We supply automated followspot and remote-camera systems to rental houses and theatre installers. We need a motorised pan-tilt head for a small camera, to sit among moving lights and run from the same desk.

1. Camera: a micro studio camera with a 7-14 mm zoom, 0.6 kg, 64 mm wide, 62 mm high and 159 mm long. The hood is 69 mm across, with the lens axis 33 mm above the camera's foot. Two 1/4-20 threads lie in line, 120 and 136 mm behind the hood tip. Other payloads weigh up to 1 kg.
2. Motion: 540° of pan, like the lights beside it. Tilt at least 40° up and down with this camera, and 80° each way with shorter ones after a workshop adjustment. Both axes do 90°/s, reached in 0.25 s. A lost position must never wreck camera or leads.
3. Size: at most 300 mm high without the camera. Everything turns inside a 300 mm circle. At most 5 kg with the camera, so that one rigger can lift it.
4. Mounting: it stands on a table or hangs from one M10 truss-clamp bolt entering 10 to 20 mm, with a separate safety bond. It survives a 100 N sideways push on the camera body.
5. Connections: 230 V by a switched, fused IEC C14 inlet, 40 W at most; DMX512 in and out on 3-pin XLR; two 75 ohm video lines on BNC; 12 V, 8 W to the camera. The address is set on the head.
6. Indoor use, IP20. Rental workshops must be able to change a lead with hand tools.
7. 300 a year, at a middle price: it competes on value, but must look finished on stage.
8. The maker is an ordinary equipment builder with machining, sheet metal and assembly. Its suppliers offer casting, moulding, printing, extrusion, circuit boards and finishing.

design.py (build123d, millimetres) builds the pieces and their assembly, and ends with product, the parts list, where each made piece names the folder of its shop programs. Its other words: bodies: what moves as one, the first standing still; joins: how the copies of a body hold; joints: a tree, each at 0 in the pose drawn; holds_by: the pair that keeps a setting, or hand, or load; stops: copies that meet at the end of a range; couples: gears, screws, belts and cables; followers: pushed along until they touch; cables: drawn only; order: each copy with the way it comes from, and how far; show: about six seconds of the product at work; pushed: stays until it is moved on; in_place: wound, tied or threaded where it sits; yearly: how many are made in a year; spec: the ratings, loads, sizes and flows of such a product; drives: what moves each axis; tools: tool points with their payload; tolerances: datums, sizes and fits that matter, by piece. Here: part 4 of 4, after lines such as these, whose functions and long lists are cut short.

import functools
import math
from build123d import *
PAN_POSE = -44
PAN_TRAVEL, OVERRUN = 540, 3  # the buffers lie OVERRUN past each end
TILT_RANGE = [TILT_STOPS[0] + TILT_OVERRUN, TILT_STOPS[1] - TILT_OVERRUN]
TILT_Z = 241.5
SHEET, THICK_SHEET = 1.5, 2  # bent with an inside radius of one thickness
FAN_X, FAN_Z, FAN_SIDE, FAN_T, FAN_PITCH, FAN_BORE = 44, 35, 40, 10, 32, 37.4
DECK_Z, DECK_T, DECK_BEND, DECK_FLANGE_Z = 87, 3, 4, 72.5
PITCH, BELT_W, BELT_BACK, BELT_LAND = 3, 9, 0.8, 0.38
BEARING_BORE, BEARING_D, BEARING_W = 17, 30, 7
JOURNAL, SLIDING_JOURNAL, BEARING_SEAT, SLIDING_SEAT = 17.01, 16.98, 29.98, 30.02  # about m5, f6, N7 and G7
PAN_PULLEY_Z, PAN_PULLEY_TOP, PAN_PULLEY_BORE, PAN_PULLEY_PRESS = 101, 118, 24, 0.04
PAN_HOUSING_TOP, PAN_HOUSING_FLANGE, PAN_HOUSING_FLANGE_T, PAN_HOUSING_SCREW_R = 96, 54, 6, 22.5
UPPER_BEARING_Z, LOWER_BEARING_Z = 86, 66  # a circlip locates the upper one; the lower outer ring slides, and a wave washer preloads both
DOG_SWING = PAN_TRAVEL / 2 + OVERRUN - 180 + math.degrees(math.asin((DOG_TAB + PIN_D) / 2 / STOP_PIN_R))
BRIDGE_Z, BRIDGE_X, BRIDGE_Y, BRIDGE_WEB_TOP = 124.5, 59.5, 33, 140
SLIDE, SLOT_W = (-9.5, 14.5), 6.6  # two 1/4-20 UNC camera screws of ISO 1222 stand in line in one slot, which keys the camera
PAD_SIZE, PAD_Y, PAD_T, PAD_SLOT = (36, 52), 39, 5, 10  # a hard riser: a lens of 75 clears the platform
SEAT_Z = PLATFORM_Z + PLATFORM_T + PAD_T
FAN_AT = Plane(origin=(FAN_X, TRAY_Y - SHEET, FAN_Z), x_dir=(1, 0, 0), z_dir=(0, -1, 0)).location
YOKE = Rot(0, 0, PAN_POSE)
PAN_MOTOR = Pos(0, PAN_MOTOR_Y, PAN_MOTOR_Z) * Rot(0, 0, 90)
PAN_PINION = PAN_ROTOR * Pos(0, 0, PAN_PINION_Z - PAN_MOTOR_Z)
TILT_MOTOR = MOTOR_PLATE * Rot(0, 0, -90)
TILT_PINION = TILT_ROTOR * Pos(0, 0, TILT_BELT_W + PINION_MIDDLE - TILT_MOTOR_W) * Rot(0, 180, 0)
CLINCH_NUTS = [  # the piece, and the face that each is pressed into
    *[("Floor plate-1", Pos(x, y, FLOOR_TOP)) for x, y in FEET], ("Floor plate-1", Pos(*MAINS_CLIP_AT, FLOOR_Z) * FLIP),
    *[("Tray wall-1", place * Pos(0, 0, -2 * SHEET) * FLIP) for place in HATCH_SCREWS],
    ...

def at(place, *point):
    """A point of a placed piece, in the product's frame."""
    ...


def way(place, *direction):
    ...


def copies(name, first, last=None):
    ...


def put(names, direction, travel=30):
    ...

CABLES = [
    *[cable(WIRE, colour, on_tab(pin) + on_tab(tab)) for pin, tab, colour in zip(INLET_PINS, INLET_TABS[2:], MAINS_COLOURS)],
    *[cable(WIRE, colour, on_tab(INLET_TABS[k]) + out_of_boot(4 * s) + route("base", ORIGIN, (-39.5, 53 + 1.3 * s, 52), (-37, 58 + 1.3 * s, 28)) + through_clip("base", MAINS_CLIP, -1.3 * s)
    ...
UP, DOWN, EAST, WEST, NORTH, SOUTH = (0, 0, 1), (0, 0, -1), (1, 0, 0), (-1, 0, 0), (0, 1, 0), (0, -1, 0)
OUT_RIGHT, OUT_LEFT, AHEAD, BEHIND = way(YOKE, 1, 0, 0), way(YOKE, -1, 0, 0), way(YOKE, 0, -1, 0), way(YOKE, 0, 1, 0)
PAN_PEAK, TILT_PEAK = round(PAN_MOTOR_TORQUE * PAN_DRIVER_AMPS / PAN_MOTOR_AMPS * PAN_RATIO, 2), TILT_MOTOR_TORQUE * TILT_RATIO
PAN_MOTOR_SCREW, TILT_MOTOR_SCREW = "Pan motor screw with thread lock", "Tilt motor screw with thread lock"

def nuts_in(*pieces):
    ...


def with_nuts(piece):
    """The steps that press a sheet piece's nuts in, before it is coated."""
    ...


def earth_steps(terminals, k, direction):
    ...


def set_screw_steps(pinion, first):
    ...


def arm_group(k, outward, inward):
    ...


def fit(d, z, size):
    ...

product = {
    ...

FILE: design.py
    "bodies": {
        "base": ["Floor plate-1"],
        "fan": ["Fan rotor-1"],
        "pan motor": ["Pan motor shaft-1", "Motor pulley-1", *copies("Set screw", 2)],
        "dog": ["Stop dog-1"],
        "yoke": ["Pan shaft-1", *copies("Shaft liner", 2), "Pan spacer-1", "Locknut shim-1", "Pan locknut-1", "Pan pulley-1", "Stop pin-1", "Home magnet-1", *copies("Bearing inner ring", 2),
                 "Bridge-1", *copies("Bridge screw", 4), *copies("Arm", 2), *copies("Arm screw", 8), *copies("Tilt housing", 2), *copies("Tilt housing screw", 6),
                 *copies("Bearing outer ring", 3, 4), *copies("Circlip", 2), "Stop pin-2", "Stop buffer-1", *copies("Sensor standoff", 2),
                 *copies("Web screw", 3), "Home sensor board-2", *copies("Tilt sensor screw", 2), "Clip standoff-1", *copies("Cable clip", 2), *copies("Clip screw", 2),
                 "Motor plate-1", *copies("Motor standoff", 4), *copies("Motor plate screw", 4), *copies("Motor plate nut", 4),
                 "Tilt motor caps-1", "Tilt motor stator-1", "Tilt encoder-1", *copies(TILT_MOTOR_SCREW, 4), "Tilt belt-1", *nuts_in("Bridge-1", "Bridge top-1", "Arm-1", "Arm-2"),
                 "Bridge top-1", *copies("Face plate", 2), *copies("Face screw", 10), *copies("Landing pad", 6), *copies("Arm cover", 2), *copies("Cover screw", 5, 12)],
        "tilt motor": ["Tilt motor shaft-1", "Motor pulley-2", *copies("Set screw", 3, 4)],
        "cradle": ["Platform-1", "Camera pad-1", *copies("Pad screw", 4), *copies("Platform screw", 4), *copies("Cradle side", 2), *nuts_in("Cradle side-1", "Cradle side-2"), *copies("Hub screw", 6),
                   "Cable hub-1", "Cable bush-1", "Lead sheath-1", "Drive hub-1", *copies("Bearing inner ring", 3, 4), "Tilt pulley-1", "Pulley dowel-1", *copies("Tilt pulley screw", 3), *copies("Stop screw", 2), "Home magnet-2"],
        "camera": ["Camera-1", "Lens-1", "Lens front glass-1", *copies("Cable marker sleeve", 2), *copies("Camera screw", 2), *copies("Camera screw clip", 2),
                   *copies("Video plug", 2), *copies("Video plug boot", 2), "Camera power plug-1"],
    },
    "joins": [
        ["Floor plate-1", "Tray wall-1", "weld"],  # TIG at the six tabs, and from inside along the front and rear seams, before coating
        ["Bolt cap-1", "Floor plate-1", "weld"],  # TIG round its flange, before the wall goes on
        *[[f"Clinch nut-{k}", piece, "press"] for k, (piece, _) in enumerate(CLINCH_NUTS, 1)],
        *[[f"Earth stud-{k}", piece, "press"] for k, piece in enumerate(["Floor plate-1", "Floor plate-1", "Connector panel-1", "Deck-1"], 1)], *[[stud, "Deck-1", "press"] for stud in copies("Stop stud", 2)],
        ["Grommet-1", "Deck-1", "snap"], ["Badge-1", "Base cover-1", "glue"], ["Inlet boot-1", "Mains inlet-1", "press"], ["Boot tie-1", "Inlet boot-1", "clamp"],
        *[[f"Camera screw clip-{k}", f"Camera screw-{k}", "snap"] for k in (1, 2)], *[[f"Video lead plug-{k}", f"Video socket-{k}", "press"] for k in (1, 2)],
        *[[f"Shaft liner-{k}", "Pan shaft-1", "snap"] for k in (1, 2)], *[[f"Pan buffer-{k}", f"Stop spacer-{k}", "press"] for k in (1, 2)],
        *[[part, "Control board-1", "solder"] for part in ["Display module-1", *copies("Menu button", 4)]],
        *[[f"Bearing outer ring-{k}", housing, "press"] for k, housing in ((1, "Pan housing-1"), (3, "Tilt housing-1"), (4, "Tilt housing-2"))],
        ["Bearing inner ring-1", "Pan shaft-1", "press"], ["Bearing inner ring-2", "Pan shaft-1", "press"],
        ["Pan pulley-1", "Pan shaft-1", "press"],  # warmed to 150 C, and set to the flange's holes; the bridge screws carry its torque
        ["Stop pin-1", "Pan pulley-1", "press"], ["Stop pin-2", "Tilt housing-2", "press"], ["Pulley dowel-1", "Drive hub-1", "press"],
        ["Stop buffer-1", "Stop pin-2", "press"], ["Cable bush-1", "Cable hub-1", "press"], ["Lead sheath-1", "Cable bush-1", "press"],
        ["Home magnet-1", "Pan pulley-1", "glue"], ["Home magnet-2", "Tilt pulley-1", "glue"],
        *[[pad, "Bridge top-1", "glue"] for pad in copies("Landing pad", 6)],
        *[[plug, "Camera-1", "press"] for plug in ["Camera power plug-1", *copies("Video plug", 2)]],  # plugged in by hand, and held by their own contacts and latches
    ],
    "joints": [
        {"name": "pan", "type": "hinge", "on": "base", "moves": "yoke", "at": [0, 0, UPPER_BEARING_Z], "axis": UP, "range": [-PAN_TRAVEL / 2 - PAN_POSE, PAN_TRAVEL / 2 - PAN_POSE]},
        # Positive tilt lowers the lens. The range is that between the stop screws as delivered, for this camera; in their last holes it is 182.
        {"name": "tilt", "type": "hinge", "on": "yoke", "moves": "cradle", "at": [0, 0, TILT_Z], "axis": OUT_RIGHT, "range": TILT_RANGE},
        {"name": "balance", "type": "slide", "on": "cradle", "moves": "camera", "at": at(YOKE, 0, PAD_Y, SEAT_Z), "axis": BEHIND, "range": SLIDE, "holds_by": ["Camera screw-1", "Platform-1"]},
        {"name": "pan motor", "type": "hinge", "on": "base", "moves": "pan motor", "at": at(PAN_MOTOR, 0, 0, 0), "axis": UP},
        {"name": "tilt motor", "type": "hinge", "on": "yoke", "moves": "tilt motor", "at": at(TILT_MOTOR, 0, 0, 0), "axis": OUT_RIGHT},
        {"name": "dog", "type": "hinge", "on": "base", "moves": "dog", "at": [0, 0, PAN_HOUSING_TOP], "axis": UP, "range": [-DOG_SWING, DOG_SWING]},
        {"name": "fan", "type": "hinge", "on": "base", "moves": "fan", "at": at(FAN_AT, 0, 0, FAN_T / 2), "axis": SOUTH},
    ],
    "stops": [
        {"joint": "dog", "at": -DOG_SWING, "between": ["Stop dog-1", "Pan buffer-1"]}, {"joint": "dog", "at": DOG_SWING, "between": ["Stop dog-1", "Pan buffer-2"]},
        *[{"joint": "balance", "at": end, "between": [f"Camera screw-{k}", "Platform-1"]} for k, end in enumerate(SLIDE, 1)],
    ],
    "couples": [
        {"follows": "pan motor", "drive": "pan", "between": ["Motor pulley-1", "Pan pulley-1"], "belt": "Pan belt-1"},
        {"follows": "tilt motor", "drive": "tilt", "between": ["Motor pulley-2", "Tilt pulley-1"], "belt": "Tilt belt-1"},
    ],
    "followers": [{"joint": "dog", "between": ["Stop dog-1", "Stop pin-1"], "pushed": True}],
    "drives": [  # peak is the motor's torque at the driver's current, through the belt; rated is half of it, which the reduced current at rest still holds
        {"joint": "pan", "by": ["Pan motor stator-1", "Pan motor shaft-1"], "rated": PAN_PEAK / 2, "peak": PAN_PEAK, "speed": 90},
        {"joint": "tilt", "by": ["Tilt motor stator-1", "Tilt motor shaft-1"], "rated": TILT_PEAK / 2, "peak": TILT_PEAK, "speed": 90},
    ],
    "tools": [{"on": "Camera pad-1", "at": at(YOKE, 0, PAD_Y - PAD_SIZE[1] / 2, SEAT_Z), "payload_kg": 1}],
    "cables": CABLES,
    "tolerances": {  # the fits are drawn at the middle of their bands
        "Pan housing": {"features": [fit(d, z + BEARING_W / 2 - DECK_Z, "JS7") for d, z in ((BEARING_SEAT, UPPER_BEARING_Z), (SLIDING_SEAT, LOWER_BEARING_Z))]},
        "Pan shaft": {"features": [fit(JOURNAL, UPPER_BEARING_Z - BRIDGE_Z, "js6"), fit(PAN_PULLEY_BORE + PAN_PULLEY_PRESS, PAN_PULLEY_Z - BRIDGE_Z, "js6")]},
        "Pan pulley": {"features": [fit(PAN_PULLEY_BORE, BELT_W, "JS6")]},
        "Tilt housing": {"features": [fit(BEARING_SEAT, SHEET + BEARING_W / 2, "JS7")]},
        "Drive hub": {"features": [fit(SLIDING_JOURNAL, SHEET + BEARING_W / 2, "js6")]},
        "Cable hub": {"features": [fit(SLIDING_JOURNAL, SHEET + BEARING_W / 2, "js6")]},
    },
    "order": [
        {"group": "wall", "steps": with_nuts("Tray wall-1")},
        *with_nuts("Floor plate-1"), put(copies("Earth stud", 2), DOWN, 15), put("Bolt cap-1", UP, 10), put("@wall", UP, 20),
        put("Safety eye-1", NORTH, 15), put("Eye washer-1", SOUTH, 15), put("Eye nut-1", SOUTH, 15),
        put("Rigging plate-1", DOWN, 10), put(copies("Rigging screw", 8), UP, 10), put(copies("Rubber foot", 4), DOWN, 10), put(copies("Foot screw", 4), DOWN, 15),
        *earth_steps([1], 1, UP), put("Cable clip-3", UP, 10), put("Clip screw-3", UP, 10),
        {"group": "fan", "steps": [{"put": ["Fan frame-1", "Fan rotor-1"]}]}, put("@fan", UP, 90), put(copies("Fan screw", 2), NORTH, 20), put(copies("Fan nut", 2), SOUTH, 10),
        put("Power supply-1", UP, 95), put(copies("Supply lock washer", 4), DOWN, 10), put(copies("Supply screw", 4), DOWN, 10),
        {"group": "inlet", "steps": [{"put": ["Mains inlet-1", "Mains switch rocker-1"]}]},
        {"group": "sockets", "steps": [
            *with_nuts("Connector panel-1"), put("Earth stud-3", WEST, 15), put([*copies("Video socket", 2), "DMX in socket-1", "DMX out socket-1"], WEST, 30), put("@inlet", WEST, 40),
            put(copies("Socket screw", 10), WEST, 10), put(copies("Socket nut", 10), EAST, 10), *earth_steps([5], 3, EAST),
            put("Inlet boot-1", EAST, 40), {"put": ["Boot tie-1"], "in_place": "tied"}, put("Loom standoff-1", EAST, 10), put("Tray screw-16", WEST, 10)]},
        put("@sockets", WEST, 45), put(copies("Tray screw", 9, 10), SOUTH, 10), put(copies("Tray screw", 11, 12), NORTH, 10),  # the mains is wired from above

        {"group": "spindle", "steps": [{"put": ["Pan pulley-1"]}, put("Stop pin-1", DOWN, 12), put("Pan shaft-1", UP, 70),
                                       put("Home magnet-1", DOWN, 12), put("Stop dog-1", DOWN, 45)]},  # the magnet is glued in once the pulley has cooled
        {"group": "pan motor", "steps": [{"put": ["Pan motor caps-1", "Pan motor stator-1", "Pan motor shaft-1", "Pan encoder-1"]}, put("Motor shim-1", UP, 30),
                                         put("Motor pulley-1", UP, 25), *set_screw_steps(PAN_PINION, 1)]},
        {"group": "pan bearing", "steps": [{"put": ["Pan housing-1"]}, put(["Bearing outer ring-1", "Bearing inner ring-1"], UP, 15), put("Circlip-3", UP, 10)]},
        {"group": "bridge", "steps": [*with_nuts("Bridge-1"), put("Clip standoff-1", UP, 10), put("Web screw-3", DOWN, 10)]},
        {"group": "left arm", "steps": arm_group(1, OUT_LEFT, OUT_RIGHT)},
        {"group": "right arm", "steps": [*arm_group(2, OUT_RIGHT, OUT_LEFT), put("Stop pin-2", OUT_RIGHT), put("Stop buffer-1", OUT_RIGHT),
                                         put([*copies("Sensor standoff", 2), *copies("Motor standoff", 4)], OUT_RIGHT), put([*copies("Web screw", 2), *copies("Motor plate screw", 4)], OUT_LEFT, 15)]},
        {"group": "left ear", "steps": [*with_nuts("Cradle side-1"), put("Cable hub-1", OUT_LEFT), put(copies("Hub screw", 3), OUT_RIGHT, 10)]},
        {"group": "right ear", "steps": [*with_nuts("Cradle side-2"), put("Drive hub-1", OUT_RIGHT), put("Pulley dowel-1", OUT_RIGHT, 10), put(copies("Hub screw", 4, 6), OUT_LEFT, 10)]},
        {"group": "platform", "steps": [{"put": ["Platform-1"]}, put(copies("Camera screw", 2), DOWN, 15), put(copies("Camera screw clip", 2), OUT_LEFT, 8), put("Camera pad-1", UP, 10), put(copies("Pad screw", 4), DOWN, 10)]},
        {"group": "tilt wheel", "steps": [{"put": ["Tilt pulley-1"]}, put("Home magnet-2", OUT_RIGHT, 10)]},
        {"group": "tilt motor", "steps": [{"put": ["Tilt motor caps-1", "Tilt motor stator-1", "Tilt motor shaft-1", "Tilt encoder-1"]}, put("Motor plate-1", OUT_RIGHT), put(copies(TILT_MOTOR_SCREW, 4), OUT_RIGHT),
                                          put("Motor pulley-2", OUT_RIGHT), *set_screw_steps(TILT_PINION, 3)]},

        {"group": "head", "steps": [  # deck, yoke and cradle are built and wired on a stand, with both ends of the pan shaft open
            {"put": ["Deck-1"]}, put("Earth stud-4", UP, 15), put(copies("Stop stud", 2), DOWN, 25), put("Grommet-1", UP, 10), *earth_steps([6], 4, DOWN),
            put("@pan bearing", DOWN, 25), put(copies("Pan housing screw", 4), UP, 12), put("@pan motor", DOWN, 45), put(copies(PAN_MOTOR_SCREW, 4), UP, 30),
            *[put(copies(name, 2), UP, 20) for name in ("Stop spacer", "Pan buffer", "Stop washer", "Stop nut")],
            put(copies("Sensor spacer", 2), UP, 12), put("Home sensor board-1", UP, 12), put(copies("Pan sensor screw", 2), UP, 15),
            put("@spindle", UP, 60),  # on a press, with a sleeve under the upper inner ring; the shaft then guides the spacer and the lower bearing
            put("Pan spacer-1", DOWN, 30), put("Preload shim-1", DOWN, 20), put("Wave washer-1", DOWN, 20), put(["Bearing outer ring-2", "Bearing inner ring-2"], DOWN, 20),
            put("Locknut shim-1", DOWN, 15), put("Pan locknut-1", DOWN, 15),
            {"put": ["Pan belt-1"], "in_place": "wound"},  # endless: hung on the motor pulley and slid over the wheel while the motor is slack
            put(copies("Cover standoff", 4), UP, 10), put(copies("Standoff screw", 4), DOWN, 10),
            put("@bridge", UP, 15), put(copies("Bridge screw", 4), UP, 20),
            put("@left arm", OUT_LEFT), put(copies("Arm screw", 2), AHEAD, 10), put(copies("Arm screw", 3, 4), BEHIND, 10), put("@left ear", OUT_RIGHT),
            put("@right arm", OUT_RIGHT), put(copies("Arm screw", 5, 6), AHEAD, 10), put(copies("Arm screw", 7, 8), BEHIND, 10), put("@right ear", OUT_LEFT),
            put("@tilt wheel", OUT_RIGHT), put(copies("Tilt pulley screw", 3), OUT_RIGHT, 20), put(copies("Stop screw", 2), OUT_RIGHT, 20),
            put("@tilt motor", OUT_RIGHT, 60), put(copies("Motor plate nut", 4), OUT_RIGHT), {"put": ["Tilt belt-1"], "in_place": "wound"},  # slid on like the pan belt
            put("Home sensor board-2", OUT_RIGHT, 10), put(copies("Tilt sensor screw", 2), OUT_RIGHT, 10),
            # With both axes at mid-travel the leads go down the bare bores, the tilt motor's plug first and sideways; the slit bushes and the clips then close round them.
            put("Cable bush-1", OUT_RIGHT, 12), put("Shaft liner-1", DOWN, 10), put("Shaft liner-2", UP, 60), put(copies("Cable clip", 2), UP, 50), put(copies("Clip screw", 2), UP, 50),
            {"put": ["@platform"], "path": [[0, 0, 2], way(YOKE, 0, 110, 0)]}, put(copies("Platform screw", 4), UP, 60),
            {"put": ["Lead sheath-1"], "in_place": "wound"}]},  # it was closed round the camera's leads before the bush, and held aside until now
        # The head stands over the open tray while the loom is plugged in, coiled and clipped, and the earth leads are brought to the floor's stud. The same steps, backward, change a lead.
        {"put": copies("Video lead plug", 2), "path": [[16, 0, 0], [0, 0, 75]]}, put("Loom clip-1", EAST, 10), put("Clip screw-4", EAST, 10),
        put("Earth ring terminal-2", UP, 15), {"put": ["Earth ring terminal-3"], "path": [[0, 0, 15], [15, 0, 0], [0, 0, 80]]}, *earth_steps([4], 2, UP),
        put("@head", UP, 65), put(copies("Tray screw", 5, 6), SOUTH, 10), put(copies("Tray screw", 7, 8), NORTH, 10),
        {"group": "controller", "steps": [{"put": ["Control board-1"]}, put(["Display module-1", *copies("Menu button", 4)], EAST, 15), put(copies("Board standoff", 4), EAST, 15),
                                          put(copies("Board screw", 4), WEST, 10), put("Display panel-1", EAST, 15), put(copies("Tray screw", 4), EAST, 10)]},
        put("@controller", EAST, 35), put(copies("Tray screw", 13, 15), EAST, 10),
        put("Base cover-1", SOUTH, 90), put("Base cover-2", NORTH, 90), put("Badge-1", SOUTH, 10), put(["Cover screw-1", "Cover screw-4"], UP, 15),  # the covers slide in under the yoke
        put(copies("Cover screw", 2, 3), UP, 15),  # with the yoke turned 15 clockwise by hand, which uncovers them
        {"group": "dish", "steps": with_nuts("Bridge top-1")}, {"put": ["@dish"], "path": [[0, 0, 20], way(YOKE, 0, -110, 0)]},
        put("Face plate-1", AHEAD, 10), put(copies("Face screw", 5), AHEAD, 10), put("Face plate-2", BEHIND, 10), put(copies("Face screw", 6, 10), BEHIND, 10),
        put(copies("Landing pad", 6), UP, 20),
        put("Arm cover-1", OUT_LEFT, 40), put("Arm cover-2", OUT_RIGHT, 40),
        put([*copies("Cover screw", 5, 6), *copies("Cover screw", 11, 12)], BEHIND, 10), put(copies("Cover screw", 7, 10), AHEAD, 10),
        *[{"group": f"video lead {k}", "steps": [{"put": [f"Video plug-{k}", f"Video plug boot-{k}"]}]} for k in (1, 2)],
        {"group": "payload", "steps": [{"put": ["Camera-1", "Lens-1", "Lens front glass-1"]}, put("Camera power plug-1", OUT_LEFT, 10)]},
        put("@payload", UP, 70),  # the captive screws are then turned into it
        *[put(lead, OUT_RIGHT, 10) for k in (2, 1) for lead in (f"@video lead {k}", f"Cable marker sleeve-{k}")],  # the sleeves go on their leads before the plugs are crimped
    ],
    "show": [
        {"move": {"pan": 70, "tilt": 30}, "seconds": 1}, {"move": {"pan": -60, "tilt": 46}, "seconds": 1.5},
        {"move": {"pan": 215, "tilt": -42}, "seconds": 3}, {"move": {"pan": 0, "tilt": 0}, "seconds": 2.5},
    ],
    "spec": {"grams": 3700, "volts": 230, "watts": 40, "ip": 20, "mates": [["Bolt cap-1", "M10"]]},
}
